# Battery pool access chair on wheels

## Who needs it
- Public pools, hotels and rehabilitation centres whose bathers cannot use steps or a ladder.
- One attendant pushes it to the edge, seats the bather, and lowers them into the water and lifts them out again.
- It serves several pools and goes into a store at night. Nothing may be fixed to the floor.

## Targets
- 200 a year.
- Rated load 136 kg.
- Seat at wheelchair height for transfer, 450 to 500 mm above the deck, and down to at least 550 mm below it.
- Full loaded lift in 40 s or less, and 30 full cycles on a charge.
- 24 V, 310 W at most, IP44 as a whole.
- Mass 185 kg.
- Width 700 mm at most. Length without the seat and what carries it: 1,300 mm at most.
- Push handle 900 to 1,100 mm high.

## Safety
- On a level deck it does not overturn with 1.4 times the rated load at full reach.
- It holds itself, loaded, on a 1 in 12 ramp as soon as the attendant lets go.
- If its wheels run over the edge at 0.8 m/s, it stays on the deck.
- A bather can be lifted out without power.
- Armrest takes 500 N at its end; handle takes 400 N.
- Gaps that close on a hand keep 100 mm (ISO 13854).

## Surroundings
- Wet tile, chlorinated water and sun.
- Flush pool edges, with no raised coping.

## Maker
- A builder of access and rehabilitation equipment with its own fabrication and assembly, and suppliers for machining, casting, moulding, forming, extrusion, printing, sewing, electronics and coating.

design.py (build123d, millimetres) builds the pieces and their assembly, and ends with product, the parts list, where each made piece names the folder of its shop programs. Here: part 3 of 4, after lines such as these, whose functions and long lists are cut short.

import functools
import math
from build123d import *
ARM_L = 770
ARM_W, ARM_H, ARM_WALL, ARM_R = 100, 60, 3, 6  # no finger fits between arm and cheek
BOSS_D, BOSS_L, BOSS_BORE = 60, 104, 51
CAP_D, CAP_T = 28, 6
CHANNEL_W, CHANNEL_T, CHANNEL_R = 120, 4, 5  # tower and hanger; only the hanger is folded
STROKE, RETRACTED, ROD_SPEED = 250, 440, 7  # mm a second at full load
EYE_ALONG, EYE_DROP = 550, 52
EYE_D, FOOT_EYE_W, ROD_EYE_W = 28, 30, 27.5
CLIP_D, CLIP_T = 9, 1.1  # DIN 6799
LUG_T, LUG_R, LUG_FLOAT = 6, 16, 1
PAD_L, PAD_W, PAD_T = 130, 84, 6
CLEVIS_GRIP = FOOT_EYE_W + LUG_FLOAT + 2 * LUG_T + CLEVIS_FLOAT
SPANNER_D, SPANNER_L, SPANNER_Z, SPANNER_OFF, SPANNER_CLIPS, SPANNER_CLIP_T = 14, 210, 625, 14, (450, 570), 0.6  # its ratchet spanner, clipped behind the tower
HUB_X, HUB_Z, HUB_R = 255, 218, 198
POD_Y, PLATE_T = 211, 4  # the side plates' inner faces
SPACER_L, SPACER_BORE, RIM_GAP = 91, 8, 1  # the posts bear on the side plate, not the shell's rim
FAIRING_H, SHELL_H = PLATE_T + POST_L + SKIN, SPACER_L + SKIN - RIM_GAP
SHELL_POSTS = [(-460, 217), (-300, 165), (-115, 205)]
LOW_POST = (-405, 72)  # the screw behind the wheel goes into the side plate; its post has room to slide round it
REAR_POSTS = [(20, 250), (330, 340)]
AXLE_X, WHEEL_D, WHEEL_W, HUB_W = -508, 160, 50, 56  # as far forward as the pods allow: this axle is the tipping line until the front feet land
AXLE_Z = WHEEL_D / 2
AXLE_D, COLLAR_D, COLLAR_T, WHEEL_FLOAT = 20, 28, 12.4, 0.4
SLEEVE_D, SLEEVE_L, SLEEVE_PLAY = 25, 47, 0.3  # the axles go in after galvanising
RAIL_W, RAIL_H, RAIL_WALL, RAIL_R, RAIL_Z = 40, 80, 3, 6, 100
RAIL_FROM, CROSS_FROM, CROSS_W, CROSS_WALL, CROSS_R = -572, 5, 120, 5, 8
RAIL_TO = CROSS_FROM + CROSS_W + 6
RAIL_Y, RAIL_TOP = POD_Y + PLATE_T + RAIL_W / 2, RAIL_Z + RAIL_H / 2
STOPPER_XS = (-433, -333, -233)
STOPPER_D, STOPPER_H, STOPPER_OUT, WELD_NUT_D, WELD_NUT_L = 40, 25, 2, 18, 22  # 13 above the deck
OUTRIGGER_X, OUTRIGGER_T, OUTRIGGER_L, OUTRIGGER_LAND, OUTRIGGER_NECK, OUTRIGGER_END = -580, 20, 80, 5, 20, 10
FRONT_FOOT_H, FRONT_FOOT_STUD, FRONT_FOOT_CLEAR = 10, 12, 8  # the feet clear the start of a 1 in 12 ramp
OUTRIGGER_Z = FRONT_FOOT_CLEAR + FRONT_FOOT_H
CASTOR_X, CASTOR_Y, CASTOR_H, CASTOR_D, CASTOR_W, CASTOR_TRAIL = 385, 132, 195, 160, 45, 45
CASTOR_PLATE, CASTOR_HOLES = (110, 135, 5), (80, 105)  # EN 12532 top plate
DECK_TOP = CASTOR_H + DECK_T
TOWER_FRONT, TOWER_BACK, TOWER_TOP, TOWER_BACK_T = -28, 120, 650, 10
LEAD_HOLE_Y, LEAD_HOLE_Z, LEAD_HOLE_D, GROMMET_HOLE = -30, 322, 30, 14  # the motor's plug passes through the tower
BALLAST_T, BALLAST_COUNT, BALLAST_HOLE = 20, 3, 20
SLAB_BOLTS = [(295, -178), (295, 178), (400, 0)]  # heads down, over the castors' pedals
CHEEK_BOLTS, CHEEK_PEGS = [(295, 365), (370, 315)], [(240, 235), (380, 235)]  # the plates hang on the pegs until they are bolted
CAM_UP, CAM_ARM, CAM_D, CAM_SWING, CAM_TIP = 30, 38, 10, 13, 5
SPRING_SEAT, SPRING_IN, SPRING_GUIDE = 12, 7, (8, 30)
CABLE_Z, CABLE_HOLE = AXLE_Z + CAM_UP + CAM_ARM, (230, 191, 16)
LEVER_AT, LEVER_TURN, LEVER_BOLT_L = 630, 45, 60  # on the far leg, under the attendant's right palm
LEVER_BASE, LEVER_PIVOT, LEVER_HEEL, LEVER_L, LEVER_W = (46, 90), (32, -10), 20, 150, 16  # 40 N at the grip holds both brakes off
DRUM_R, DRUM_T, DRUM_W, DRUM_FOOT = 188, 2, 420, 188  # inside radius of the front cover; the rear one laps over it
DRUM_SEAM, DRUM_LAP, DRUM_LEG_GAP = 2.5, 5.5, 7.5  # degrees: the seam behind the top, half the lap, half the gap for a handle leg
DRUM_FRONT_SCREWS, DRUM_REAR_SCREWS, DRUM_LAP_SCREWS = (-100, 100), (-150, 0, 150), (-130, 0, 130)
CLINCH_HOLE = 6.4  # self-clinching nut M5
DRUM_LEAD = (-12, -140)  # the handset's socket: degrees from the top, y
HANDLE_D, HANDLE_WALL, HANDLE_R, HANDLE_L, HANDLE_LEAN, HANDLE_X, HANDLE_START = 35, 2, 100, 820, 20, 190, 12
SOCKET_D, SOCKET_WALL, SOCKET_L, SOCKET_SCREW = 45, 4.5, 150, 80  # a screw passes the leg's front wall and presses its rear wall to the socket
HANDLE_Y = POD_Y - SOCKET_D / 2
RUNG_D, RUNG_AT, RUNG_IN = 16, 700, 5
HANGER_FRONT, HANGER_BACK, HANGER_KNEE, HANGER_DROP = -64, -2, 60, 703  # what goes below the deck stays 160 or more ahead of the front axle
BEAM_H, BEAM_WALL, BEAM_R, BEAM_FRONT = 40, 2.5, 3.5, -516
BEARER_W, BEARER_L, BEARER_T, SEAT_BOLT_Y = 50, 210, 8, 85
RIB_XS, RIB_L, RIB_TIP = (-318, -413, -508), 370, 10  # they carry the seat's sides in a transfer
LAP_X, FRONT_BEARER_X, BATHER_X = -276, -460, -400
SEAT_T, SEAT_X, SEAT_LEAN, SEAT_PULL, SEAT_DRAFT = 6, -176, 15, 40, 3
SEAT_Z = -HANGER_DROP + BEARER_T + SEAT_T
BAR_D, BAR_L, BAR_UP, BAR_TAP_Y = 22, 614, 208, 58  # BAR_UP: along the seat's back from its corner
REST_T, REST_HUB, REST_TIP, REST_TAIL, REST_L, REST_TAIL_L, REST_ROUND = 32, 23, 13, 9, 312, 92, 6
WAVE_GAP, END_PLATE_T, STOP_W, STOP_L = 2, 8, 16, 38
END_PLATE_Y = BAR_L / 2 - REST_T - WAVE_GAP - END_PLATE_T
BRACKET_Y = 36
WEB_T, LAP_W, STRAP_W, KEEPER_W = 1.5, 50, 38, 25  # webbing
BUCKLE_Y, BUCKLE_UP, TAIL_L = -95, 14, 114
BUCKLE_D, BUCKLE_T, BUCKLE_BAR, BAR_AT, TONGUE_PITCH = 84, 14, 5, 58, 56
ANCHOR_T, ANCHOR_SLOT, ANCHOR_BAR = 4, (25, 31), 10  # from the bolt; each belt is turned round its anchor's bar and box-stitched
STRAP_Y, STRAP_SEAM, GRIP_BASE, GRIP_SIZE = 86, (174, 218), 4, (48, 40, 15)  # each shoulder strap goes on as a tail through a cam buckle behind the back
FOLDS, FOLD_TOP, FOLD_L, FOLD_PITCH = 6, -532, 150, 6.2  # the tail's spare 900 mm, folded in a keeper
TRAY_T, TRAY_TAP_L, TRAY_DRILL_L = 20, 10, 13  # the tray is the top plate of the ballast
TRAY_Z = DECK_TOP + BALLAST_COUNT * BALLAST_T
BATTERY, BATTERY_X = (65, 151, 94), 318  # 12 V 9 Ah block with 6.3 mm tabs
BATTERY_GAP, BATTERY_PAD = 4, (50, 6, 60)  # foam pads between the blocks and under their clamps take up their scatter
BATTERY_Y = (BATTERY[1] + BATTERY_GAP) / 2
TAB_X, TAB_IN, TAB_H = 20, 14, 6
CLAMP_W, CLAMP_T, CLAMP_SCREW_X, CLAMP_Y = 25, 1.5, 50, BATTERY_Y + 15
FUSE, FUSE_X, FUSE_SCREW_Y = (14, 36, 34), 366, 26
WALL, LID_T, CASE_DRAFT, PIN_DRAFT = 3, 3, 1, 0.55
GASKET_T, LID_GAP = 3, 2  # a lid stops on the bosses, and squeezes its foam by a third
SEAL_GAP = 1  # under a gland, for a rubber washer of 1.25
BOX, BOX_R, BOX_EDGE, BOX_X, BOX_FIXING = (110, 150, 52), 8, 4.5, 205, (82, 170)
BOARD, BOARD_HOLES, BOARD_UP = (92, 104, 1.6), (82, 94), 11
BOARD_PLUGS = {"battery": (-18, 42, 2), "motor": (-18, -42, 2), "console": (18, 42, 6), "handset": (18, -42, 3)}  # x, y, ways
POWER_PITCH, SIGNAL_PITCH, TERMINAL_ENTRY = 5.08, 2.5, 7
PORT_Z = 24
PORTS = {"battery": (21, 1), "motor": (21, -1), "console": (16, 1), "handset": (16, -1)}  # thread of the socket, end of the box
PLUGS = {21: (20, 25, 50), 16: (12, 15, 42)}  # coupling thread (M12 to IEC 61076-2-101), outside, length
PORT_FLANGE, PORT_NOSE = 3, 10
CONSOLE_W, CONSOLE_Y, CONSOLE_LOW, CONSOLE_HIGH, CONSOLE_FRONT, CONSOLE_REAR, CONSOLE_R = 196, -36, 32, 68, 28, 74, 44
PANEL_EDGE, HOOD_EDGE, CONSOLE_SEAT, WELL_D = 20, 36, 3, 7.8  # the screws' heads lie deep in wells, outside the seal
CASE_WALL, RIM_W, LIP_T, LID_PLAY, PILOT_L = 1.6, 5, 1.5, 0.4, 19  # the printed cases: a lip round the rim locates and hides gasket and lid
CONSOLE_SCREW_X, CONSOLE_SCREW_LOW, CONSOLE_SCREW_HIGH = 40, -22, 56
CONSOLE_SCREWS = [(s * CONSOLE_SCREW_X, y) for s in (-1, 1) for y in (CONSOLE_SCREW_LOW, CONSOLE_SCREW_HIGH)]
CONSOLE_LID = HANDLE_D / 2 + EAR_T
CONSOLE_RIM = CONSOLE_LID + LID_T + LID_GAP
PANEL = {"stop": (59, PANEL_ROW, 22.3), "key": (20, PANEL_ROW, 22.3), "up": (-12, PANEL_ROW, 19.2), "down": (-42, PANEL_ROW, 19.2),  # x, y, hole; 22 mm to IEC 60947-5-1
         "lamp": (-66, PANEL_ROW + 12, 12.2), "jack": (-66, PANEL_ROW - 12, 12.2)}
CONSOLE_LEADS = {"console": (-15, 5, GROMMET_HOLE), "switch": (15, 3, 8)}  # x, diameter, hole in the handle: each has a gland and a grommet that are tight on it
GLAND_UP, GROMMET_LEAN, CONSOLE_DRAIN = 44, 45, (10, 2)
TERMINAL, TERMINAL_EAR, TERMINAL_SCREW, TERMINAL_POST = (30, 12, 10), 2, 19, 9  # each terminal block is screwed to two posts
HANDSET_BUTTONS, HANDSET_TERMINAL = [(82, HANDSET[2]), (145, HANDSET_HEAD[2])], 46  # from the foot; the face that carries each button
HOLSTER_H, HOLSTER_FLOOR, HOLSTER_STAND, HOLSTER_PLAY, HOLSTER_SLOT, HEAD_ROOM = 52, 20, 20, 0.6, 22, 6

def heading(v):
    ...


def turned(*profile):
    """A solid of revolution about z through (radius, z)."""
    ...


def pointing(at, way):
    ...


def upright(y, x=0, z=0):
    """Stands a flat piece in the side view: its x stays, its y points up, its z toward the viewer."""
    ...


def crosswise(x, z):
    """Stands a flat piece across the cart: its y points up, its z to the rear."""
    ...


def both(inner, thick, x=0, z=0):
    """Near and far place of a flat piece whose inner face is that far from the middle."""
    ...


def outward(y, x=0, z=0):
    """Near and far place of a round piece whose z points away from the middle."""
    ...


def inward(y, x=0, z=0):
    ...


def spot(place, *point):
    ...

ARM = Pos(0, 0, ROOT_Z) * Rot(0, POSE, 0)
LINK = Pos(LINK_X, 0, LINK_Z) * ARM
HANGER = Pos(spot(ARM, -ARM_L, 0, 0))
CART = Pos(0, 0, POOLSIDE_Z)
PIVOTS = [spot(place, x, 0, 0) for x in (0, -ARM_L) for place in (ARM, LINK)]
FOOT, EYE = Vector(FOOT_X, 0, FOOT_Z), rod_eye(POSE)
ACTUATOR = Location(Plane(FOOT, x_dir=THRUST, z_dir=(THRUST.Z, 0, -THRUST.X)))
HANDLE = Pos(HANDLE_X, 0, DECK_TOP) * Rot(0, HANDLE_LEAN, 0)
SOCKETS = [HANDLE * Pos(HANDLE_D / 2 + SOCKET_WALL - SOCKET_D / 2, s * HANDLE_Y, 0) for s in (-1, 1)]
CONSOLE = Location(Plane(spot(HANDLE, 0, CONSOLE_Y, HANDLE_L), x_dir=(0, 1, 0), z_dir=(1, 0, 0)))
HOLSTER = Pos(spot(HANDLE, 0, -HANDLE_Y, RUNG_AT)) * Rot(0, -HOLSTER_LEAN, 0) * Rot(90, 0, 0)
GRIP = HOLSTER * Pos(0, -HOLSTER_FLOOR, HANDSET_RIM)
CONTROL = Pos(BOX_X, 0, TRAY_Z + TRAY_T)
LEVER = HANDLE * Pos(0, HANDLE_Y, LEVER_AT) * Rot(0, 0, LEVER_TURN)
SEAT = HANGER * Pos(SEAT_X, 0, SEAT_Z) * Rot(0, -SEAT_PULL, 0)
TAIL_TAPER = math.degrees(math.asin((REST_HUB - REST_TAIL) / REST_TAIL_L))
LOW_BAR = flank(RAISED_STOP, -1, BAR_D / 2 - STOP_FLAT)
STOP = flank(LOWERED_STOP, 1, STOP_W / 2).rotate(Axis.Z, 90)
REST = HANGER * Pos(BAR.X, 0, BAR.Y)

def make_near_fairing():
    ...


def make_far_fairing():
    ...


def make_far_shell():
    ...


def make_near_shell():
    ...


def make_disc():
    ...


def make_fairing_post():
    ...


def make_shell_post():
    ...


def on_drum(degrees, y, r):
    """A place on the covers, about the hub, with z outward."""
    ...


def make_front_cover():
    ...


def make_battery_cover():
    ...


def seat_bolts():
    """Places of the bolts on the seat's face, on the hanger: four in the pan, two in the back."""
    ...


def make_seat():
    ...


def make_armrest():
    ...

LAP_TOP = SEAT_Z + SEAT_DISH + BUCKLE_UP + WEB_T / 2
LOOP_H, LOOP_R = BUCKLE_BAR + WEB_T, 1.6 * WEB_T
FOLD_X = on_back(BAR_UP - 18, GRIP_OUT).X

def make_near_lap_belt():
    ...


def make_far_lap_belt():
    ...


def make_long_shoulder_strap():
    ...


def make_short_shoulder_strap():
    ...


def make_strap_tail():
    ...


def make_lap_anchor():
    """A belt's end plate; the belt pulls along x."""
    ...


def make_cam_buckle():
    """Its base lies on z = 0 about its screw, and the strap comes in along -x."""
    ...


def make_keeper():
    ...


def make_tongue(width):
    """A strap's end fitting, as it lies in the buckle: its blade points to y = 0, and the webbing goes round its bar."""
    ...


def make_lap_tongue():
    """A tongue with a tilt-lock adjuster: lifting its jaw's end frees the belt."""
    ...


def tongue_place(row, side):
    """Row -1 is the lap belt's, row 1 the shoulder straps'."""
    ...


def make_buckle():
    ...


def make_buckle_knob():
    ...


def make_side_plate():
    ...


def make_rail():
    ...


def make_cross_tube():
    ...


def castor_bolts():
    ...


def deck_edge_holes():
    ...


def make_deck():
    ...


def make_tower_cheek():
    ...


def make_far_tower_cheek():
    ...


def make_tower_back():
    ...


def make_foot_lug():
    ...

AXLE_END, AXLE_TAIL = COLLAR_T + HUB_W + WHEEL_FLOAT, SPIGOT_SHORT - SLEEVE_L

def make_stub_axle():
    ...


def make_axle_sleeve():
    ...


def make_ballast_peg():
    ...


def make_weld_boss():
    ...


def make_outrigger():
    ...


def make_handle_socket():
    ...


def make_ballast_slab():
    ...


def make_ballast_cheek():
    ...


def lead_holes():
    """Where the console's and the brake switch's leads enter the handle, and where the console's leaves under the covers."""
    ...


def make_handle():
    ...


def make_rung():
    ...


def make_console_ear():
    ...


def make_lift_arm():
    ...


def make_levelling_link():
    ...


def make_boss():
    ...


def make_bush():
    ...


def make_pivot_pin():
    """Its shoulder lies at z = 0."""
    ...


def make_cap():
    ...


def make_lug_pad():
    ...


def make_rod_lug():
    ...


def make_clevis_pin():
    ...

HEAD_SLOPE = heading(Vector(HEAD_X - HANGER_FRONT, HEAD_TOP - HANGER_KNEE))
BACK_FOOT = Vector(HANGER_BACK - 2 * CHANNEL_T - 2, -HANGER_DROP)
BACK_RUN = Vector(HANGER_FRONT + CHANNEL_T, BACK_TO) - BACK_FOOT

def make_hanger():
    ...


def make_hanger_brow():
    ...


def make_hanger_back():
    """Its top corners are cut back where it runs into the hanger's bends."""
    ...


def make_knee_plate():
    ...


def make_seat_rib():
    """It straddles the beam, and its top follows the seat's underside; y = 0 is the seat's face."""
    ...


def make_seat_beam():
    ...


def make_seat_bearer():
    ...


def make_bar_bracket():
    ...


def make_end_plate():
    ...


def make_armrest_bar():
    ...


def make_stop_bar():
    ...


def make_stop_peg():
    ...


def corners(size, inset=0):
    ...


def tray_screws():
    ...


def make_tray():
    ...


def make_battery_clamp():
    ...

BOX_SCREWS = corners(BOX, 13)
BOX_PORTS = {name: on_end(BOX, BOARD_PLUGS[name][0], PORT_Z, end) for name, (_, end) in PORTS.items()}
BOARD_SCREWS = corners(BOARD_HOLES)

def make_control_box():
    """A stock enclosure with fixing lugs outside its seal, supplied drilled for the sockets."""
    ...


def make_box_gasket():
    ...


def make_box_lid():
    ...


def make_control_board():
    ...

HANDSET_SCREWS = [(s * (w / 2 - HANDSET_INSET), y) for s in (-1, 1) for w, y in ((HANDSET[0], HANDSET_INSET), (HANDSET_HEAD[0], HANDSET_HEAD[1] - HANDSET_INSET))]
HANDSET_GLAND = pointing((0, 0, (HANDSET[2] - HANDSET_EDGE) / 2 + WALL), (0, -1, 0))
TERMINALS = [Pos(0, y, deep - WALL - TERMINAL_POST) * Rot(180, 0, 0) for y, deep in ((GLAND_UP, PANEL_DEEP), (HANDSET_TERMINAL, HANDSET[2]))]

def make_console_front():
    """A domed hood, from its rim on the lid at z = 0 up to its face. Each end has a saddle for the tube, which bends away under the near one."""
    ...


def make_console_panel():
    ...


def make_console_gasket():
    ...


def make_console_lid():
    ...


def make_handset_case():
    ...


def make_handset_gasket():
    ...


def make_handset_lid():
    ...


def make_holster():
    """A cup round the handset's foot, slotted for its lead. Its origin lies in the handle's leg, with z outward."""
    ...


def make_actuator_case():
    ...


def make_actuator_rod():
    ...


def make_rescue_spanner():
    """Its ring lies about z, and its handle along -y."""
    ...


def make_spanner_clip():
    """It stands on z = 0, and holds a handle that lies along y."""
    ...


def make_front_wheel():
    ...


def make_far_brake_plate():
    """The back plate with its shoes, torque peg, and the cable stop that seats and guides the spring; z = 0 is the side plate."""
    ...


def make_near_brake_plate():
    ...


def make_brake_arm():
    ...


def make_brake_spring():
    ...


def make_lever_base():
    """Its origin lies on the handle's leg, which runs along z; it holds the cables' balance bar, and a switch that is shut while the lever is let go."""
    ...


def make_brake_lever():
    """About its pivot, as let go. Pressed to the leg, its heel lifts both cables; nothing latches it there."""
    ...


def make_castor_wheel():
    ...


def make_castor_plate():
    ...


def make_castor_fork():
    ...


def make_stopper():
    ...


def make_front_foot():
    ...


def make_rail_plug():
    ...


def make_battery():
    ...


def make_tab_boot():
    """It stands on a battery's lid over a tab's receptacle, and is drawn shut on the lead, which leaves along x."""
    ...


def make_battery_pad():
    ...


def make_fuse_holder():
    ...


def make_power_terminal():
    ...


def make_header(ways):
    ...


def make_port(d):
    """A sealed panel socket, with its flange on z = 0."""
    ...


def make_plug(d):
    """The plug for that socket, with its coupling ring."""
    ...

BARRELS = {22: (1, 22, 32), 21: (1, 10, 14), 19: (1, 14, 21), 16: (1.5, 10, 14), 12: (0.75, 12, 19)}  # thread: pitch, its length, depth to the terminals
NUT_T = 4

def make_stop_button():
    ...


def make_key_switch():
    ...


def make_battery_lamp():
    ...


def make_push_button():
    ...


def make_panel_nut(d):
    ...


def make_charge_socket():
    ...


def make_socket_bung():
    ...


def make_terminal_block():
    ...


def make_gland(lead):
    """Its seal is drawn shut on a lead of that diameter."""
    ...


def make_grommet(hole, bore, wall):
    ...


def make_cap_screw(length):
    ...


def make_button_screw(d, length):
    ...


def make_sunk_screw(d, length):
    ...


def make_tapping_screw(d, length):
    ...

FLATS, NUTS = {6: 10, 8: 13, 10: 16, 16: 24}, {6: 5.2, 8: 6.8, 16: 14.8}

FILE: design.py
def make_bolt(d, length):
    with BuildPart() as bolt:
        add(turned((0, -length), (d / 2 - 0.6, -length), (d / 2, 0.6 - length), (d / 2, 0), (0, 0)))
        with BuildSketch():
            RegularPolygon(FLATS[d] / 2, 6, major_radius=False)
        extrude(amount={8: 5.3, 10: 6.4, 16: 10}[d])
    return bolt.part


def make_nut(d):
    with BuildPart() as nut:
        with BuildSketch():
            RegularPolygon(FLATS[d] / 2, 6, major_radius=False)
            Circle(d / 2, mode=Mode.SUBTRACT)
        extrude(amount=NUTS[d])
    return nut.part


def make_locknut(d):
    body, total = NUTS[d], {6: 7, 16: 19.6}[d]
    with BuildPart() as nut:
        add(make_nut(d))
        add(turned((d / 2, body), (0.47 * FLATS[d], body), (0.4 * FLATS[d], total), (d / 2, total)))
    return nut.part


CLINCH_D = 8.7


def make_clinch_nut():
    return turned((2.5, -0.9), (CLINCH_HOLE / 2, -0.9), (CLINCH_HOLE / 2, 0), (CLINCH_D / 2, 0), (CLINCH_D / 2, 2), (2.5, 2))


WASHERS = {  # bore, outside, thickness
    6: (6.4, 12, 1.6), 10: (10.5, 20, 2), 12: (13, 24, 2.5), 16: (17, 30, 3), "large": (6.4, 18, 1.6), "lock": (10.2, 18.1, 2.2), "wave": (23, 34, WAVE_GAP),
    "lid": (4.1, 7.2, 1), "gland": (12, 16, 1.25), "signal": (16, 21, 1.25), "power": (21, 26, 1.25), "cushion": (6.4, 14, 1)}


def make_washer(size):
    bore, outside, t = WASHERS[size]
    return turned((bore / 2, 0), (outside / 2, 0), (outside / 2, t), (bore / 2, t))


def make_clip():
    with BuildPart() as clip:
        with BuildSketch():
            Circle(9.25)
            Circle(CLIP_D / 2, mode=Mode.SUBTRACT)
            Rectangle(12, 7.6, align=(Align.MIN, Align.CENTER), mode=Mode.SUBTRACT)
        extrude(amount=CLIP_T)
    return clip.part


if __name__ == "__main__":
    cap, sunk_screw, boss, bush, pivot_pin = make_cap(), make_sunk_screw(8, 20), make_boss(), make_bush(), make_pivot_pin()
    side_plate, rail, rail_plug, foot_lug, weld_boss, socket = make_side_plate(), make_rail(), make_rail_plug(), make_foot_lug(), make_weld_boss(), make_handle_socket()

    stub_axle, axle_sleeve, ballast_peg, brake_arm, brake_spring, spanner_clip = make_stub_axle(), make_axle_sleeve(), make_ballast_peg(), make_brake_arm(), make_brake_spring(), make_spanner_clip()
    slab, cheek, disc, fairing_post, shell_post = make_ballast_slab(), make_ballast_cheek(), make_disc(), make_fairing_post(), make_shell_post()
    front_wheel, castor_plate, castor_fork, castor_wheel, stopper = make_front_wheel(), make_castor_plate(), make_castor_fork(), make_castor_wheel(), make_stopper()
    outrigger, front_foot = make_outrigger(), make_front_foot()
    rod_lug, clevis_pin, clip, bearer, bracket, end_plate, stop_peg, armrest = make_rod_lug(), make_clevis_pin(), make_clip(), make_seat_bearer(), make_bar_bracket(), make_end_plate(), make_stop_peg(), make_armrest()
    knee_plate, seat_rib, lap_anchor, tail, cam_buckle, keeper, shoulder_tongue = make_knee_plate(), make_seat_rib(), make_lap_anchor(), make_strap_tail(), make_cam_buckle(), make_keeper(), make_tongue(STRAP_W)
    battery, tab_boot, battery_pad, battery_clamp, push_button, terminal_block, ear = make_battery(), make_tab_boot(), make_battery_pad(), make_battery_clamp(), make_push_button(), make_terminal_block(), make_console_ear()
    power_terminal, panel_nut, lead_gland, console_screw = make_power_terminal(), {d: make_panel_nut(d) for d in BARRELS}, make_gland(CONSOLE_LEADS["console"][1]), make_tapping_screw(3.5, 25)
    handle_grommet, switch_grommet = (make_grommet(hole, lead, wall) for (_, lead, hole), wall in zip(CONSOLE_LEADS.values(), (2 * HANDLE_WALL, 1.5 * HANDLE_WALL)))
    power_port, signal_port, power_plug, signal_plug = make_port(21), make_port(16), make_plug(21), make_plug(16)
    washer, locknut, jam_nut, clinch_nut = {size: make_washer(size) for size in WASHERS}, {d: make_locknut(d) for d in (6, 16)}, make_nut(8), make_clinch_nut()
    HANDLE_SCREW_L = 70
    castor_bolt, slab_bolt, cheek_bolt = make_bolt(10, 20), make_bolt(16, 120), make_bolt(16, 100)
    pod_screw, shell_screw, fairing_screw, handle_screw = make_cap_screw(120), make_cap_screw(110), make_cap_screw(16), make_bolt(8, HANDLE_SCREW_L)
    belt_screw, seat_screw, back_screw, holster_screw = make_sunk_screw(6, 30), make_sunk_screw(6, 16), make_sunk_screw(6, 20), make_button_screw(6, 20)
    cover_screw, lap_screw, case_screw, board_screw = make_button_screw(5, 10), make_button_screw(5, 8), make_tapping_screw(3.5, 19), make_tapping_screw(2.9, 9.5)

    FLIP, DRUM = Rot(180, 0, 0), Pos(HUB_X, 0, HUB_Z)
    BEHIND = Pos(0, 0, -WALL) * FLIP
    UP, DOWN, FORE, AFT = (0, 0, 1), (0, 0, -1), (-1, 0, 0), (1, 0, 0)
    gland = GRIP * HANDSET_GLAND
    glands = [gland, *(CONSOLE * Pos(x, GLAND_UP, CONSOLE_LID) * FLIP for x, _, _ in CONSOLE_LEADS.values())]
    grommets = [HANDLE * pointing(at, -Vector(way)) for at, way, _, _ in lead_holes()]
    tower_grommet = pointing((TOWER_BACK - TOWER_BACK_T, LEAD_HOLE_Y, LEAD_HOLE_Z), FORE)
    walls = {**{name: CONTROL * place for name, place in BOX_PORTS.items()}, "cover": DRUM * on_drum(*DRUM_LEAD, DRUM_R + DRUM_T)}
    ports = {name: place * Pos(0, 0, SEAL_GAP) for name, place in walls.items()}
    plugs = {name: place * Pos(0, 0, PORT_FLANGE) for name, place in ports.items()}
    PLATE_OUT, CHEEKS_OUT = POD_Y + PLATE_T, POD_Y + PLATE_T + BALLAST_COUNT * BALLAST_T
    castors = [Pos(CASTOR_X, s * CASTOR_Y, CASTOR_H) for s in (-1, 1)]
    stoppers = [Pos(x, s * (RAIL_Y + STOPPER_OUT), RAIL_Z - RAIL_H / 2 - WELD_NUT_L) for x in STOPPER_XS for s in (-1, 1)]
    socket_nuts = [place * pointing((-SOCKET_D / 2 - WELD_NUT_L, 0, SOCKET_SCREW), (-1, 0, 0)) for place in SOCKETS]
    screw_tip = math.sqrt((HANDLE_D / 2 - HANDLE_WALL) ** 2 - 3.4**2)  # where its rim meets the leg's rear wall
    pin_ends = [outward(CHANNEL_W / 2, x, z)[0] for x, _, z in PIVOTS]
    axle_ends, bar_ends = inward(POD_Y - AXLE_END, AXLE_X, AXLE_Z) + outward(POD_Y + SLEEVE_L, AXLE_X, AXLE_Z), [REST * place for place in outward(BAR_L / 2)]
    brakes = [Rot(0, 0, 180) * upright(POD_Y, -AXLE_X, AXLE_Z), upright(POD_Y, AXLE_X, AXLE_Z)]
    brake_springs = [pointing((AXLE_X + CAM_TIP, s * (POD_Y - SPRING_IN), CABLE_Z), AFT) for s in (-1, 1)]
    lever, lever_sides = LEVER * Pos(LEVER_PIVOT[0], 0, LEVER_PIVOT[1]), [LEVER * place for place in outward(LEVER_BASE[0] / 2)]
    tower_cheeks, spanner_clips = both(CHANNEL_W / 2 - CHANNEL_T, CHANNEL_T), [crosswise(TOWER_BACK, z) for z in SPANNER_CLIPS]
    clevises = [pointing(at - Vector(0, (w + LUG_FLOAT) / 2 + LUG_T + shim, 0), (0, 1, 0)) for at, w, shim in ((FOOT, FOOT_EYE_W, 0), (EYE, ROD_EYE_W, WASHERS[12][2]))]
    slab_tops = [Pos(x, y, TRAY_Z + TRAY_T) for x, y in SLAB_BOLTS]
    slab_feet = [Pos(x, y, CASTOR_H) * FLIP for x, y in SLAB_BOLTS]
    cheek_heads = [place for p in CHEEK_BOLTS for place in outward(CHEEKS_OUT, *p)]
    cheek_feet = [place for p in CHEEK_BOLTS for place in inward(POD_Y, *p)]
    castor_heads = [Pos(x, y, CASTOR_H - CASTOR_PLATE[2]) * FLIP for x, y in castor_bolts()]
    shell_faces = [place for p in [*SHELL_POSTS, LOW_POST] for place in inward(POD_Y - RIM_GAP - SHELL_H, *p)]
    shell_heads = [place * Pos(0, 0, WASHERS["cushion"][2]) for place in shell_faces]
    seat_faces = [HANGER * place for place in seat_bolts()]
    belt_feet = [place * Pos(0, 0, -SEAT_T - BEARER_T - ANCHOR_T) for place in seat_faces[:2]]
    buckle = HANGER * Pos(LAP_X + TONGUE_PITCH / 2, BUCKLE_Y, LAP_TOP + LOOP_H / 2)
    grips = [REST * Pos(0, s * STRAP_Y, 0) * Rot(0, 90 + SEAT_LEAN, 0) * Pos(0, 0, BAR_D / 2) * Rot(0, 0, 180) for s in (-1, 1)]
    holster_head = HOLSTER * Pos(0, 0, HOLSTER_STAND + WALL)
    lid_heads = [*(CONTROL * Pos(*p, BOX[2] + LID_GAP + LID_T) for p in BOX_SCREWS), *(GRIP * Pos(*p, -LID_GAP - LID_T) * FLIP for p in HANDSET_SCREWS)]
    lap = [HANGER * Location(Plane((LAP_X, 0, 0), x_dir=(0, s, 0), z_dir=(s, 0, 0))) for s in (-1, 1)]
    batteries = [Pos(BATTERY_X, s * BATTERY_Y, TRAY_Z) * Rot(0, 0, 90 + 90 * s) for s in (-1, 1)]
    battery_pads = [Pos(BATTERY_X, -BATTERY_GAP / 2, TRAY_Z + BATTERY[2] / 2), *(upright(s * CLAMP_Y, BATTERY_X, TRAY_Z + BATTERY[2]) for s in (-1, 1))]
    panel = {name: CONSOLE * Pos(x, y, CONSOLE_REAR) for name, (x, y, _) in PANEL.items()}
    headers = {name: CONTROL * Pos(x, y, BOARD_UP + BOARD[2]) for name, (x, y, _) in BOARD_PLUGS.items()}
    buttons = [*(GRIP * Pos(0, *p) for p in HANDSET_BUTTONS), panel["up"], panel["down"]]
    terminals = [CONSOLE * Pos(0, 0, CONSOLE_RIM) * TERMINALS[0], GRIP * TERMINALS[1]]
    brow = Vector(HANGER_FRONT + CHANNEL_T * math.sin(math.radians(HEAD_SLOPE)), 0, HANGER_KNEE)

    assembly = Compound(children=[
        *[CART * place * side_plate for place in both(POD_Y, PLATE_T)],  # Side plate
        *[CART * Pos(0, s * RAIL_Y, RAIL_Z) * rail for s in (-1, 1)],  # Rail
        *[CART * Pos(x, s * RAIL_Y, RAIL_Z) * Rot(0, turn, 0) * rail_plug for x, turn in ((RAIL_FROM, -90), (RAIL_TO, 90)) for s in (-1, 1)],  # Rail plug
        CART * Pos(CROSS_FROM + CROSS_W / 2, 0, RAIL_Z) * make_cross_tube(),  # Cross tube-1
        CART * Pos(0, 0, CASTOR_H) * make_deck(),  # Deck-1
        CART * tower_cheeks[0] * make_tower_cheek(),  # Tower cheek-1
        CART * tower_cheeks[1] * make_far_tower_cheek(),  # Far tower cheek-1
        CART * Pos(TOWER_BACK, 0, RAIL_TOP) * Rot(0, -90, 0) * make_tower_back(),  # Tower back-1
        *[CART * place * foot_lug for place in both((FOOT_EYE_W + LUG_FLOAT) / 2, LUG_T)],  # Foot lug
        *[CART * place * axle_sleeve for place in inward(POD_Y, AXLE_X, AXLE_Z)],  # Axle sleeve
        *[CART * place * stub_axle for place in inward(POD_Y, AXLE_X, AXLE_Z)],  # Stub axle
        *[CART * place * ballast_peg for p in CHEEK_PEGS for place in outward(POD_Y, *p)],  # Ballast peg
        *[CART * place * weld_boss for place in [*socket_nuts, *(place * FLIP for place in stoppers)]],  # Weld boss
        *[CART * place * socket for place in SOCKETS],  # Handle socket
        *[CART * place * stopper for place in stoppers],  # Edge stopper
        *[CART * place * outrigger for place in both(RAIL_Y - OUTRIGGER_T / 2, OUTRIGGER_T, OUTRIGGER_X, OUTRIGGER_Z)],  # Outrigger
        *[CART * Pos(OUTRIGGER_X, s * RAIL_Y, OUTRIGGER_Z) * front_foot for s in (-1, 1)],  # Front foot
        *[CART * place * front_wheel for place in inward(POD_Y - COLLAR_T - (HUB_W + WHEEL_FLOAT) / 2, AXLE_X, AXLE_Z)],  # Front wheel
        CART * brakes[0] * make_near_brake_plate(),  # Near brake plate-1
        CART * brakes[1] * make_far_brake_plate(),  # Far brake plate-1
        *[CART * place * Pos(0, CAM_UP) * brake_arm for place in brakes],  # Brake arm
        *[CART * place * brake_spring for place in brake_springs],  # Brake spring
        *[CART * place * castor_plate for place in castors],  # Castor plate
        *[CART * place * castor_fork for place in castors],  # Castor fork
        *[CART * place * upright(0, CASTOR_TRAIL, CASTOR_D / 2 - CASTOR_H) * castor_wheel for place in castors],  # Castor wheel
        *[CART * place * washer[10] for place in castor_heads],  # Washer M10
        *[CART * place * Pos(0, 0, WASHERS[10][2]) * washer["lock"] for place in castor_heads],  # Lock washer
        *[CART * place * Pos(0, 0, WASHERS[10][2] + WASHERS["lock"][2]) * castor_bolt for place in castor_heads],  # Castor bolt
        *[CART * Pos(0, 0, DECK_TOP + k * BALLAST_T) * slab for k in range(BALLAST_COUNT)],  # Ballast slab
        *[CART * place * cheek for k in range(BALLAST_COUNT) for place in both(PLATE_OUT + k * BALLAST_T, BALLAST_T)],  # Ballast cheek
        CART * Pos(0, 0, TRAY_Z) * make_tray(),  # Tray-1
        *[CART * place * washer[16] for place in slab_tops + slab_feet + cheek_heads + cheek_feet],  # Washer M16
        *[CART * place * Pos(0, 0, WASHERS[16][2]) * slab_bolt for place in slab_feet],  # Slab bolt
        *[CART * place * Pos(0, 0, WASHERS[16][2]) * cheek_bolt for place in cheek_heads],  # Cheek bolt
        *[CART * place * Pos(0, 0, WASHERS[16][2]) * locknut[16] for place in slab_tops + cheek_feet],  # Locknut M16
        CART * upright(-POD_Y) * make_near_fairing(),  # Near fairing-1
        CART * Rot(0, 0, 180) * upright(-POD_Y) * make_far_fairing(),  # Far fairing-1
        CART * Rot(0, 0, 180) * upright(POD_Y - RIM_GAP) * make_near_shell(),  # Near shell-1
        CART * upright(POD_Y - RIM_GAP) * make_far_shell(),  # Far shell-1
        *[CART * place * disc for place in outward(POD_Y + FAIRING_H, HUB_X, HUB_Z)],  # Disc
        *[CART * place * fairing_post for p in SHELL_POSTS + REAR_POSTS for place in inward(PLATE_OUT, *p)],  # Fairing post
        *[CART * place * shell_post for p in [*SHELL_POSTS, LOW_POST] for place in outward(POD_Y, *p)],  # Shell post
        *[CART * place * washer["cushion"] for place in shell_faces],  # Rubber washer
        *[CART * place * washer[6] for place in shell_heads + lever_sides],  # Washer M6
        *[CART * place * Pos(0, 0, WASHERS[6][2]) * pod_screw for place in shell_heads[:-2]],  # Pod screw
        *[CART * place * Pos(0, 0, WASHERS[6][2]) * shell_screw for place in shell_heads[-2:]],  # Shell screw
        *[CART * place * fairing_screw for p in REAR_POSTS for place in inward(POD_Y, *p)],  # Fairing screw
        CART * DRUM * make_front_cover(),  # Front cover-1
        CART * DRUM * make_battery_cover(),  # Battery cover-1
        *[CART * Pos(0, 0, CASTOR_H) * pointing(*hole) * Pos(0, 0, DRUM_T) * cover_screw for hole in deck_edge_holes()],  # Cover screw
        *[CART * DRUM * on_drum(DRUM_SEAM, y, math.sqrt(DRUM_R**2 - CLINCH_D**2 / 4)) * FLIP * clinch_nut for y in DRUM_LAP_SCREWS],  # Clinch nut
        *[CART * DRUM * on_drum(DRUM_SEAM, y, DRUM_R + 2 * DRUM_T) * lap_screw for y in DRUM_LAP_SCREWS],  # Lap screw
        CART * tower_grommet * make_grommet(LEAD_HOLE_D, 7, TOWER_BACK_T),  # Tower grommet-1
        *[CART * place * handle_grommet for place in grommets[::2]],  # Handle grommet
        CART * grommets[1] * switch_grommet,  # Switch grommet-1
        CART * HANDLE * make_handle(),  # Handle-1
        CART * HANDLE * upright(HANDLE_Y - HANDLE_D / 2 + RUNG_IN, 0, RUNG_AT) * make_rung(),  # Rung-1
        *[CART * CONSOLE * Pos(s * CONSOLE_SCREW_X, 0, HANDLE_D / 2) * ear for s in (-1, 1)],  # Console ear
        *[CART * HANDLE * pointing((screw_tip - HANDLE_SCREW_L, s * HANDLE_Y, SOCKET_SCREW), (-1, 0, 0)) * handle_screw for s in (-1, 1)],  # Handle screw
        *[CART * place * jam_nut for place in socket_nuts],  # Jam nut
        CART * LEVER * make_lever_base(),  # Lever base-1
        CART * lever * make_brake_lever(),  # Brake lever-1
        CART * lever_sides[0] * Pos(0, 0, WASHERS[6][2]) * make_cap_screw(LEVER_BOLT_L),  # Lever bolt-1
        *[CART * place * spanner_clip for place in spanner_clips],  # Spanner clip
        *[CART * place * Pos(0, 0, SPANNER_CLIP_T) * lap_screw for place in spanner_clips],  # Clip screw
        CART * crosswise(TOWER_BACK + SPANNER_OFF, SPANNER_Z) * make_rescue_spanner(),  # Rescue spanner-1
        CART * ARM * Pos(-ARM_L / 2, 0, 0) * make_lift_arm(),  # Lift arm-1
        CART * LINK * Pos(-ARM_L / 2, 0, 0) * make_levelling_link(),  # Levelling link-1
        *[CART * upright(0, x, z) * boss for x, _, z in PIVOTS],  # Boss
        *[CART * place * bush for x, _, z in PIVOTS for place in inward(BOSS_L / 2, x, z)],  # Bush
        *[CART * place * Pos(0, 0, -CHANNEL_T) * pivot_pin for place in pin_ends],  # Pivot pin
        *[CART * place * cap for place in pin_ends + axle_ends],  # Pin cap
        *[CART * place * cap for place in bar_ends],  # Armrest cap
        *[CART * place * Pos(0, 0, CAP_T) * sunk_screw for place in pin_ends + axle_ends + bar_ends],  # Cap screw
        CART * ARM * Pos(-EYE_ALONG, 0, -ARM_H / 2 - PAD_T) * make_lug_pad(),  # Lug pad-1
        *[CART * ARM * place * rod_lug for place in both((ROD_EYE_W + LUG_FLOAT) / 2, LUG_T, -EYE_ALONG, -EYE_DROP)],  # Rod lug
        CART * ACTUATOR * make_actuator_case(),  # Actuator case-1
        CART * ACTUATOR * Pos((EYE - FOOT).length, 0, 0) * make_actuator_rod(),  # Actuator rod-1
        *[CART * place * clevis_pin for place in clevises],  # Clevis pin
        CART * clevises[1] * washer[12],  # Washer M12-1
        *[CART * place * Pos(0, 0, CLEVIS_GRIP + 0.025) * clip for place in clevises],  # Clip
        CART * HANGER * make_hanger(),  # Hanger-1
        CART * HANGER * Pos(brow) * Rot(0, -HEAD_SLOPE, 0) * make_hanger_brow(),  # Hanger brow-1
        CART * HANGER * Pos(BACK_FOOT.X, 0, BACK_FOOT.Y) * Rot(0, -heading(BACK_RUN), 0) * Pos(0, 0, -CHANNEL_T) * make_hanger_back(),  # Hanger back-1
        CART * HANGER * Pos(0, 0, -HANGER_DROP - BEAM_H / 2) * make_seat_beam(),  # Seat beam-1
        *[CART * HANGER * Pos(x, 0, -HANGER_DROP) * bearer for x in (LAP_X, FRONT_BEARER_X)],  # Seat bearer
        *[CART * HANGER * place * knee_plate for place in both(CHANNEL_W / 2, CHANNEL_T)],  # Knee plate
        *[CART * HANGER * crosswise(x, SEAT_Z) * seat_rib for x in RIB_XS],  # Seat rib
        *[CART * REST * place * bracket for place in both(BRACKET_Y, END_PLATE_T)],  # Bar bracket
        CART * REST * upright(0) * Rot(0, 0, -SEAT_LEAN) * make_armrest_bar(),  # Armrest bar-1
        CART * REST * upright(0, LOW_BAR.X, LOW_BAR.Y) * Rot(0, 0, TAIL_TAPER) * make_stop_bar(),  # Stop bar-1
        *[CART * REST * place * end_plate for place in both(END_PLATE_Y, END_PLATE_T)],  # End plate
        *[CART * REST * place * Rot(0, 0, -TAIL_TAPER) * stop_peg for place in both(END_PLATE_Y - 2, STOP_L, STOP.X, STOP.Y)],  # Stop peg
        *[CART * REST * place * washer["wave"] for place in outward(END_PLATE_Y + END_PLATE_T)],  # Wave spring
        *[CART * REST * place * armrest for place in both(BAR_L / 2 - REST_T, REST_T)],  # Armrest
        CART * SEAT * make_seat(),  # Seat-1
        *[CART * place * belt_screw for place in seat_faces[:2]],  # Belt screw
        *[CART * place * seat_screw for place in seat_faces[2:4]],  # Seat screw
        *[CART * place * back_screw for place in seat_faces[4:]],  # Back screw
        *[CART * place * Rot(0, 0, turn) * lap_anchor for place, turn in zip(belt_feet, (-90, 90))],  # Lap anchor
        *[CART * place * locknut[6] for place in [*(foot * FLIP for foot in belt_feet), lever_sides[1] * Pos(0, 0, WASHERS[6][2])]],  # Locknut M6
        CART * lap[0] * make_near_lap_belt(),  # Near lap belt-1
        CART * lap[1] * make_far_lap_belt(),  # Far lap belt-1
        CART * buckle * make_buckle(),  # Buckle-1
        CART * buckle * Pos(0, 0, BUCKLE_T / 2) * make_buckle_knob(),  # Buckle knob-1
        CART * buckle * tongue_place(-1, 1) * make_lap_tongue(),  # Lap tongue-1
        *[CART * buckle * tongue_place(1, s) * shoulder_tongue for s in (-1, 1)],  # Shoulder tongue
        CART * HANGER * make_long_shoulder_strap(),  # Long shoulder strap-1
        CART * HANGER * make_short_shoulder_strap(),  # Short shoulder strap-1
        *[CART * HANGER * upright(s * STRAP_Y) * tail for s in (-1, 1)],  # Strap tail
        *[CART * place * cam_buckle for place in grips],  # Cam buckle
        *[CART * place * Pos(0, 0, GRIP_BASE) * seat_screw for place in grips],  # Buckle screw
        *[CART * HANGER * Pos(FOLD_X + (FOLDS - 1) * FOLD_PITCH / 2, s * STRAP_Y, FOLD_TOP - FOLD_L / 2) * keeper for s in (-1, 1)],  # Keeper
        *[CART * place * battery for place in batteries],  # Battery
        *[CART * place * Pos(s * TAB_X, BATTERY[1] / 2 - TAB_IN, BATTERY[2]) * Rot(0, 0, 90 - 90 * s) * tab_boot for place in batteries for s in (-1, 1)],  # Tab boot
        *[CART * place * battery_pad for place in battery_pads],  # Battery pad
        *[CART * upright(s * CLAMP_Y, BATTERY_X, TRAY_Z) * battery_clamp for s in (-1, 1)],  # Battery clamp
        CART * Pos(FUSE_X, 0, TRAY_Z + TRAY_T) * make_fuse_holder(),  # Fuse holder-1
        *[CART * Pos(x, y, TRAY_Z + TRAY_T + CLAMP_T) * cover_screw for x, y in tray_screws()[4:]],  # Clamp screw
        CART * CONTROL * make_control_box(),  # Control box-1
        *[CART * CONTROL * Pos(x, y, WALL) * cover_screw for x, y in corners(BOX_FIXING)],  # Box screw
        CART * CONTROL * Pos(0, 0, BOARD_UP) * make_control_board(),  # Control board-1
        *[CART * CONTROL * Pos(x, y, BOARD_UP + BOARD[2]) * board_screw for x, y in BOARD_SCREWS],  # Board screw
        *[CART * headers[name] * power_terminal for name in ("battery", "motor")],  # Power terminal
        CART * headers["console"] * make_header(BOARD_PLUGS["console"][2]),  # Console header-1
        CART * headers["handset"] * make_header(BOARD_PLUGS["handset"][2]),  # Handset header-1
        CART * CONTROL * Pos(0, 0, BOX[2]) * make_box_gasket(),  # Box gasket-1
        CART * CONTROL * Pos(0, 0, BOX[2] + LID_GAP) * make_box_lid(),  # Box lid-1
        *[CART * walls[name] * washer["power"] for name in ("battery", "motor")],  # Power seal
        *[CART * walls[name] * washer["signal"] for name in ("console", "handset", "cover")],  # Signal seal
        CART * ports["battery"] * power_port,  # Battery socket-1
        CART * ports["motor"] * power_port,  # Motor socket-1
        CART * ports["console"] * signal_port,  # Console socket-1
        *[CART * ports[name] * signal_port for name in ("handset", "cover")],  # Handset socket
        *[CART * walls[name] * BEHIND * panel_nut[21] for name in ("battery", "motor")],  # Power nut
        *[CART * walls[name] * BEHIND * panel_nut[16] for name in ("console", "handset")],  # Signal nut
        CART * DRUM * on_drum(*DRUM_LEAD, math.sqrt(DRUM_R**2 - 11**2)) * FLIP * panel_nut[16],  # Signal nut-3
        CART * plugs["battery"] * power_plug,  # Battery plug-1
        CART * plugs["motor"] * power_plug,  # Motor plug-1
        CART * plugs["console"] * signal_plug,  # Console plug-1
        *[CART * plugs[name] * signal_plug for name in ("handset", "cover")],  # Handset plug
        *[CART * place * washer["gland"] for place in [*glands, panel["jack"]]],  # Gland seal
        *[CART * place * Pos(0, 0, SEAL_GAP) * lead_gland for place in glands[:2]],  # Gland
        CART * glands[2] * Pos(0, 0, SEAL_GAP) * make_gland(CONSOLE_LEADS["switch"][1]),  # Switch gland-1
        *[CART * place * Pos(0, 0, -wall) * FLIP * panel_nut[12] for place, wall in zip(glands, (CASE_WALL, LID_T, LID_T))],  # Gland nut
        *[CART * place * washer["lid"] for place in lid_heads],  # Lid seal
        *[CART * place * Pos(0, 0, WASHERS["lid"][2]) * case_screw for place in lid_heads],  # Case screw
        CART * CONSOLE * Pos(0, 0, CONSOLE_RIM) * make_console_panel(),  # Console panel-1
        CART * CONSOLE * Pos(0, 0, CONSOLE_RIM - GASKET_T) * make_console_gasket(),  # Console gasket-1
        CART * CONSOLE * Pos(0, 0, CONSOLE_LID) * make_console_lid(),  # Console lid-1

        CART * CONSOLE * Pos(0, 0, CONSOLE_LID) * Rot(0, 180, 0) * make_console_front(),  # Console front-1
        *[CART * CONSOLE * Pos(x, y, CONSOLE_RIM + CONSOLE_SEAT) * console_screw for x, y in CONSOLE_SCREWS],  # Console screw
        CART * panel["stop"] * make_stop_button(),  # Stop button-1
        CART * panel["key"] * make_key_switch(),  # Key switch-1
        CART * panel["lamp"] * make_battery_lamp(),  # Battery lamp-1
        *[CART * panel[name] * BEHIND * panel_nut[22] for name in ("stop", "key")],  # Switch nut
        CART * panel["lamp"] * BEHIND * panel_nut[12],  # Lamp nut-1
        CART * panel["jack"] * Pos(0, 0, SEAL_GAP) * make_charge_socket(),  # Charge socket-1
        CART * panel["jack"] * BEHIND * panel_nut[12],  # Socket nut-1
        CART * panel["jack"] * Pos(0, 0, SEAL_GAP + 2) * make_socket_bung(),  # Socket bung-1
        *[CART * place * terminal_block for place in terminals],  # Terminal block
        *[CART * place * Pos(s * TERMINAL_SCREW, 0, TERMINAL_EAR) * board_screw for place in terminals for s in (-1, 1)],  # Terminal screw
        CART * HOLSTER * make_holster(),  # Holster-1
        CART * holster_head * washer["large"],  # Large washer-1
        CART * holster_head * Pos(0, 0, WASHERS["large"][2]) * holster_screw,  # Holster screw-1
        CART * GRIP * make_handset_case(),  # Handset case-1
        CART * GRIP * Pos(0, 0, -GASKET_T) * make_handset_gasket(),  # Handset gasket-1
        CART * GRIP * Pos(0, 0, -LID_GAP - LID_T) * make_handset_lid(),  # Handset lid-1
        *[CART * place * push_button for place in buttons],  # Push button
        *[CART * place * BEHIND * panel_nut[19] for place in buttons],  # Button nut
    ])

    def copies(name, *numbers):
        return [f"{name}-{n}" for n in numbers]

    def every(name, count):
        return copies(name, *range(1, count + 1))

    def made(material, finish, *names):
        return {name: {"folder": name.lower().replace(" ", "_"), "material": material, "finish": finish} for name in names}

    def bought(name, finish="stainless steel", **more):
        return {"bought": name, "finish": finish, **more}

    def barrel(d):
        return [{"male": True, "d": d, "pitch": BARRELS[d][0], "from": [0, 0, 0], "to": [0, 0, -BARRELS[d][1]]}]

    def barrel_nut(d, pitch=None):
        pitch = pitch or BARRELS[d][0]
        return bought(f"panel nut M{d} x {pitch}", "nickel", material="brass C360", grams=d // 4, threads=[{"male": False, "d": d, "pitch": pitch, "from": [0, 0, 0], "to": [0, 0, NUT_T]}])

    def connector(name, d, kind):
        """A panel socket and its plug."""
        thread, top = {"d": PLUGS[d][0], "pitch": 1}, PORT_FLANGE + PORT_NOSE
        nose, ring = {"male": True, **thread, "from": [0, 0, PORT_FLANGE], "to": [0, 0, top]}, {"male": False, **thread, "from": [0, 0, 0], "to": [0, 0, PORT_NOSE]}
        return {f"{name} socket": bought(f"panel socket, {kind}, IP67, with leads", "black plastic", material="PA6", grams=d, threads=[*barrel(d), nose]),
                f"{name} plug": bought(f"keyed cable plug, {kind}, IP67", "black plastic", material="PA6", grams=d, threads=[ring])}

    STEEL, STAINLESS, ALUMINIUM = "mild steel S235", "stainless steel 316", "aluminium 5052-H32"
    WHITE, BLACK, GREY, BLUE = "white paint", "#26262b paint", "#8b8d94 plastic", "#5cc4e6 plastic"
    ACTUATOR_NAME = (f"linear actuator 24 V 310 W, 10 kN push and 6 kN pull, nut fast in the rod, self-locking both ways, safety nut, {STROKE} stroke, {ROD_SPEED} mm/s, "
                     "limit switches with end stops 1 mm beyond, a load switch that stops retraction when the push comes off, hand drive, bushed eyes, IP66")
    WHEEL_NAME = "wheel 160 x 50 with a 90 mm drum brake for a Bowden cable, 60 N m, polyurethane tread, sealed stainless ball bearings, bore 20, 350 kg"
    LEVER_NAME = "dead-man brake lever for two Bowden cables, non-latching, with a sealed switch, 1 NC, 24 V 2 A"
    BUCKLE_NAME = "four-point rotary quick-release harness buckle, stainless works, opens under load, one fixed and three released tongues for 50 and 38 mm webbing, lock-bar adjusters in both lap tongues, 5 kN"
    CASTOR_NAME = "stainless swivel castor 160 with total-lock brake, plate holes 105 x 80, 300 kg"
    pieces = {
        **made(STEEL, WHITE, "Side plate", "Rail", "Cross tube", "Deck", "Tower cheek", "Far tower cheek", "Tower back", "Foot lug", "Axle sleeve", "Ballast peg", "Weld boss", "Outrigger", "Handle socket"),
        **made(STEEL, "dark grey paint", "Ballast slab", "Ballast cheek"),
        **made(STEEL, "zinc steel", "Tray"),
        **made(STEEL, BLACK, "Handle", "Rung", "Console ear"),
        **made(STAINLESS, WHITE, "Lift arm", "Levelling link", "Boss", "Lug pad", "Rod lug", "Hanger", "Hanger brow", "Hanger back", "Seat beam", "Seat bearer", "Knee plate", "Seat rib", "Bar bracket", "Armrest bar", "Stop bar", "End plate", "Stop peg"),
        **made(STAINLESS, "stainless steel", "Stub axle", "Pivot pin", "Clevis pin", "Battery clamp", "Lap anchor"),
        "Pin cap": {"folder": "cap", "material": STAINLESS, "finish": "dark grey paint"},
        "Armrest cap": {"folder": "cap", "material": STAINLESS, "finish": WHITE},
        **made("stainless steel 304", "stainless steel", "Brake spring"),
        **made("acetal (POM)", "white plastic", "Bush"),
        **made("PVC", "white plastic", "Armrest"),
        **made("ASA", "white plastic", "Near fairing", "Far fairing", "Seat", "Fairing post", "Shell post"),
        **made("ASA", "#a4a8b0 plastic", "Near shell", "Far shell"),
        **made("ASA", GREY, "Disc"),
        **made(ALUMINIUM, "#c6c4c8 paint", "Front cover", "Battery cover"),
        **made(ALUMINIUM, "#5cc4e6 paint", "Handset lid", "Console lid"),
        **made("fabric", "#1f5fb4 fabric", "Near lap belt", "Far lap belt", "Long shoulder strap", "Short shoulder strap", "Strap tail"),
        **made("PA12", BLUE, "Console panel", "Console front", "Handset case"),
        **made("PA12", "#1b2433 plastic", "Holster"),
        **made("foam", "black foam", "Handset gasket", "Console gasket"),  # closed-cell EPDM
        **made("FR4", "green plastic", "Control board"),
        "Actuator case": bought(ACTUATOR_NAME, "#b4b4b8 plastic", material="aluminium 6063-T6", grams=3900),
        "Actuator rod": bought(ACTUATOR_NAME, "blackened steel", material=STAINLESS, grams=1100),
        "Front wheel": bought(WHEEL_NAME, "grey rubber", material="PA6", grams=1150),
        **{name: bought(WHEEL_NAME, material="stainless steel 304", grams=grams) for name, grams in (("Near brake plate", 420), ("Far brake plate", 420), ("Brake arm", 35))},
        "Lever base": bought(LEVER_NAME, "black plastic", material="PA6-GF30", grams=170),
        "Brake lever": bought(LEVER_NAME, "black plastic", material="PA6-GF30", grams=90),
        "Rescue spanner": bought("ratchet ring spanner 13 mm", "chrome", material="alloy steel 42CrMo4", grams=150),
        "Spanner clip": bought("spring tool clip for 14 mm", material="stainless spring steel 301", grams=3, flexible=True),
        "Rail plug": bought("ribbed plug for 80 x 40 x 3 tube", "white plastic", material="LDPE", grams=18),
        "Control box": bought("polycarbonate enclosure 150 x 110 x 57 with fixing lugs, IP66: base", "light grey plastic", material="PC", grams=160),
        "Box lid": bought("polycarbonate enclosure 150 x 110 x 57 with fixing lugs, IP66: lid", "light grey plastic", material="PC", grams=58),
        "Box gasket": bought("polycarbonate enclosure 150 x 110 x 57 with fixing lugs, IP66: foam gasket", "black foam", material="foam", grams=2),
        "Castor plate": bought(CASTOR_NAME, material="stainless steel 304", grams=700),
        "Castor fork": bought(CASTOR_NAME, material="stainless steel 304", grams=900),  # the brake's pedal is drawn as part of it
        "Castor wheel": bought(CASTOR_NAME, "grey rubber", material="PA6", grams=650),
        "Edge stopper": bought("rubber buffer 40 x 25 with M8 stud, 5 kN", "grey rubber", material="rubber EPDM", grams=58, threads=[{"male": True, "d": 8, "pitch": 1.25, "from": [0, 0, 0], "to": [0, 0, 16]}]),
        "Front foot": bought("polyurethane buffer 40 x 10, 90 Shore A, with M8 stud, 5 kN", "grey rubber", material="TPU", grams=36, threads=[{"male": True, "d": 8, "pitch": 1.25, "from": [0, 0, 0], "to": [0, 0, FRONT_FOOT_STUD]}]),
        "Buckle": bought(BUCKLE_NAME, "#1f5fb4 plastic", material="acetal (POM)", grams=187),
        "Buckle knob": bought(BUCKLE_NAME, "#c9d4ee plastic", material="acetal (POM)", grams=22),
        "Lap tongue": bought(BUCKLE_NAME, material=STAINLESS, grams=53),
        "Shoulder tongue": bought(BUCKLE_NAME, material=STAINLESS, grams=31),
        "Cam buckle": bought("screw-on cam buckle for 38 mm webbing, 2.5 kN", material=STAINLESS, grams=70),  # its cam is drawn as part of it
        "Keeper": bought("elastic keeper loop for 38 mm webbing", "#1f5fb4 fabric", material="fabric", grams=3),
        "Battery": bought("sealed lead-acid battery 12 V 9 Ah", "dark grey plastic", material="ABS", grams=2600),
        "Battery pad": bought("self-adhesive foam pad 50 x 60 x 6", "black foam", material="foam", grams=2),
        "Tab boot": bought("soft PVC boot for a 6.3 mm flag receptacle and a 4 mm lead", "black plastic", material="PVC", grams=1.4),
        "Fuse holder": bought("sealed in-line blade fuse holder with cap and leads, IP67, fuse 25 A 32 V", "black plastic", material="PA6", grams=25),
        "Wave spring": bought("wave spring 23 x 34, free height 4.5, 400 N at 2", material="stainless spring steel 301", grams=5),
        **connector("Battery", 21, "2-pole, 24 V 25 A"), **connector("Motor", 21, "3-pole, 24 V 25 A"),
        **connector("Console", 16, "M12 8-pole, 24 V 2 A"), **connector("Handset", 16, "M12 4-pole, 24 V 4 A"),
        # a header with its plug, and each switch or lamp with its panel seal, is drawn as one piece
        "Power terminal": bought("2-way screw terminal, pitch 5.08, 24 A 400 V", "green plastic", material="PA6", grams=4),
        "Console header": bought("6-way header with keyed plug, pitch 2.5, 3 A 250 V", "white plastic", material="PA6", grams=1),
        "Handset header": bought("3-way header with keyed plug, pitch 2.5, 3 A 250 V", "white plastic", material="PA6", grams=0.6),
        "Stop button": bought("emergency stop switch 22 mm, latching, twist release, 1 NC, 24 V 6 A, IP67", "red plastic", material="PA6", grams=50, threads=barrel(22)),
        "Key switch": bought("key switch 22 mm, 1 NO, 24 V 6 A, IP67", "black plastic", material="PA6", grams=60, threads=barrel(22)),
        "Battery lamp": bought("battery state indicator lamp 12 mm, 24 V 0.3 W, IP67", "green plastic", material="PA6", grams=8, threads=barrel(12)),
        "Push button": bought("momentary push button switch 19 mm, 1 NO, 24 V 2 A, IP67", "#5cc4e6 plastic", material="PA6", grams=14, threads=barrel(19)),
        "Switch nut": barrel_nut(22),
        "Power nut": barrel_nut(21),
        "Button nut": barrel_nut(19),
        "Signal nut": barrel_nut(16),
        "Lamp nut": barrel_nut(12),
        "Gland nut": barrel_nut(12, 1.5),
        "Socket nut": barrel_nut(12),
        "Charge socket": bought("sealed DC panel socket 5.5 x 2.1, M12, 30 V 5 A, IP67 without its plug", "black plastic", material="PA6", grams=6, threads=barrel(12)),
        "Socket bung": bought("tethered rubber bung for a 5.5 mm socket", "black rubber", material="rubber EPDM", grams=0.4),  # its tether isn't drawn
        "Terminal block": bought("8-way spring terminal block, 24 V 6 A, with fixing flanges", "grey plastic", material="PA6", grams=5),
        "Gland": bought("GLAND M12", "grey plastic"),
        "Switch gland": bought("GLAND M12", "grey plastic"),
        "Gland seal": bought("sealing washer 12 x 16 x 1.25 for an M12 gland", "black rubber", material="rubber EPDM", grams=0.2),
        "Rubber washer": bought("rubber washer 6.4 x 14 x 1", "black rubber", material="rubber EPDM", grams=0.2),  # takes up the scatter of a formed wall
        "Power seal": bought("sealing washer 21 x 26 x 1.25", "black rubber", material="rubber EPDM", grams=0.3),
        "Signal seal": bought("sealing washer 16 x 21 x 1.25", "black rubber", material="rubber EPDM", grams=0.2),
        "Lid seal": bought("bonded sealing washer M3.5, 4.1 x 7.2 x 1, stainless with an EPDM lip", material=STAINLESS, grams=0.2),
        "Large washer": bought("large washer ISO 7093 M6, 6.4 x 18 x 1.6", material=STAINLESS, grams=3),
        "Lock washer": bought("split lock washer DIN 127 M10, 10.2 x 18.1 x 2.2", material=STAINLESS, grams=2.5),
        "Tower grommet": bought("split rubber grommet for a 30 mm hole in 10 mm, bore 7", "black rubber", material="rubber EPDM", grams=12),
        "Handle grommet": bought("sealing grommet for a 14 mm hole in 4 mm and a 5 mm lead, IP67", "black rubber", material="rubber EPDM", grams=1.5),
        "Switch grommet": bought("sealing grommet for an 8 mm hole in 3 mm and a 3 mm lead, IP67", "black rubber", material="rubber EPDM", grams=0.6),
        # these are A4 stainless; the screws of caps, seat, belts and holster, and the studs of stoppers and feet, have a locking patch
        **{name: bought(size) for name, size in {
            "Castor bolt": "ISO4017 M10x20", "Slab bolt": "ISO4017 M16x120", "Cheek bolt": "ISO4017 M16x100", "Handle screw": "ISO4017 M8x70",
            "Pod screw": "ISO4762 M6x120", "Shell screw": "ISO4762 M6x110", "Fairing screw": "ISO4762 M6x16", "Cap screw": "ISO10642 M8x20", "Belt screw": "ISO10642 M6x30", "Seat screw": "ISO10642 M6x16",
            "Back screw": "ISO10642 M6x20", "Buckle screw": "ISO10642 M6x16", "Lever bolt": "ISO4762 M6x60", "Clip screw": "ISO7380 M5x8",
            "Holster screw": "ISO7380 M6x20", "Cover screw": "ISO7380 M5x10", "Box screw": "ISO7380 M5x10", "Clamp screw": "ISO7380 M5x10",
            "Lap screw": "ISO7380 M5x8", "Case screw": "TAPPING 3.5x19", "Console screw": "TAPPING 3.5x25", "Terminal screw": "TAPPING 2.9x9.5", "Board screw": "TAPPING 2.9x9.5",
            "Locknut M6": "ISO7040 M6", "Locknut M16": "ISO7040 M16", "Jam nut": "ISO4032 M8", "Clinch nut": "CLINCH M5", "Clip": "DIN6799 9",
            "Washer M6": "ISO7089 M6", "Washer M10": "ISO7089 M10", "Washer M12": "ISO7089 M12", "Washer M16": "ISO7089 M16"}.items()},
    }
    pieces["Weld boss"]["threads"] = [{"male": False, "d": 8, "pitch": 1.25, "from": [0, 0, 0], "to": [0, 0, -WELD_NUT_L]}]
    pieces["Side plate"]["threads"] = [{"male": False, "d": 6, "pitch": 1, "from": [*LOW_POST, 0], "to": [*LOW_POST, PLATE_T]}]

    # Supply: two 12 V 9 Ah lead blocks, 24 V, with a 25 A fuse in the link between them, on 2.5 mm2 leads to the 2-pole plug and terminal J1.
    # Motor rail, 24 V 13 A: fuse F1 (20 A), main relay K1 (30 A), a MOSFET bridge with two shunts, J2, the 3-pole plug, 2 x 1.5 mm2 lead to the actuator.
    #   The controller starts the motor on a ramp, brakes it through the low sides, and cuts it off over 13 A (10 kN). K1 is shut only while a button is held, and switches no current.
    #   The load brake, both limit switches and the load switch are inside the actuator; there is no encoder. The load switch opens the lowering circuit as soon as
    #   the seat or hanger rests on something, so the drive neither presses it down nor runs on under it; a diode across the switch still lets it lift.
    # Control rail, 24 V 0.1 A: fuse F2 (0.5 A), J3, 6-core lead through the handle to the stop button, the key switch and the brake lever's switch in series.
    #   The battery lamp hangs behind the key. The chain's end feeds the controller, the console's up and down buttons and, by J4 and a 3-core lead, the handset's.
    #   The buttons feed K1's coil, so the stop button cuts the motor rail whatever the controller does. Under 23.5 V the controller refuses to lower, and still lifts.
    # Charging, 28 V 1.5 A at most: the console's socket, J3, a diode that keeps the socket dead, and fuse F3 (1.85 A). A charger's voltage blocks the drive.
    # Without power the seat is wound up by the actuator's hand drive, with the spanner from behind the tower.
    def site(place, *point):
        return spot(CART * place, *point)

    def via(place, point, way, body="frame"):
        return [body, site(place, *point), tuple(Vector(spot(place, *way)) - place.position)]

    def cable(d, finish, *through):
        return {"d": d, "finish": finish, "through": list(through)}

    def into_plug(name, d, aside=0):
        """A lead's end, at the back of its plug."""
        return via(plugs[name], (aside, 0, PLUGS[d][2]), (0, 0, -1))

    def box_wires(name):
        """From a socket of the control box to the board."""
        (x, y, ways), (d, end) = BOARD_PLUGS[name], PORTS[name]
        back = spot(BOX_PORTS[name], 0, 0, SEAL_GAP - BARRELS[d][2])
        if ways > 2:
            return [cable(2, "black rubber", via(CONTROL, back, (0, -end, 0.6)), via(CONTROL, (x, y + end * 7, PORT_Z + 8), (0, -end, 0)), via(headers[name], (0, 0, 10), DOWN))]
        return [cable(3, finish, via(CONTROL * Pos(dx, 0, 0), back, (0, -end, 0)), via(headers[name], (dx, end * 5.6, TERMINAL_ENTRY), (0, -end, 0))) for dx, finish in ((POWER_PITCH / 2, "red rubber"), (-POWER_PITCH / 2, "black rubber"))]

    TAB_Y, TAB_Z = BATTERY_Y - BATTERY[1] / 2 + TAB_IN, TRAY_Z + BATTERY[2] + TAB_H
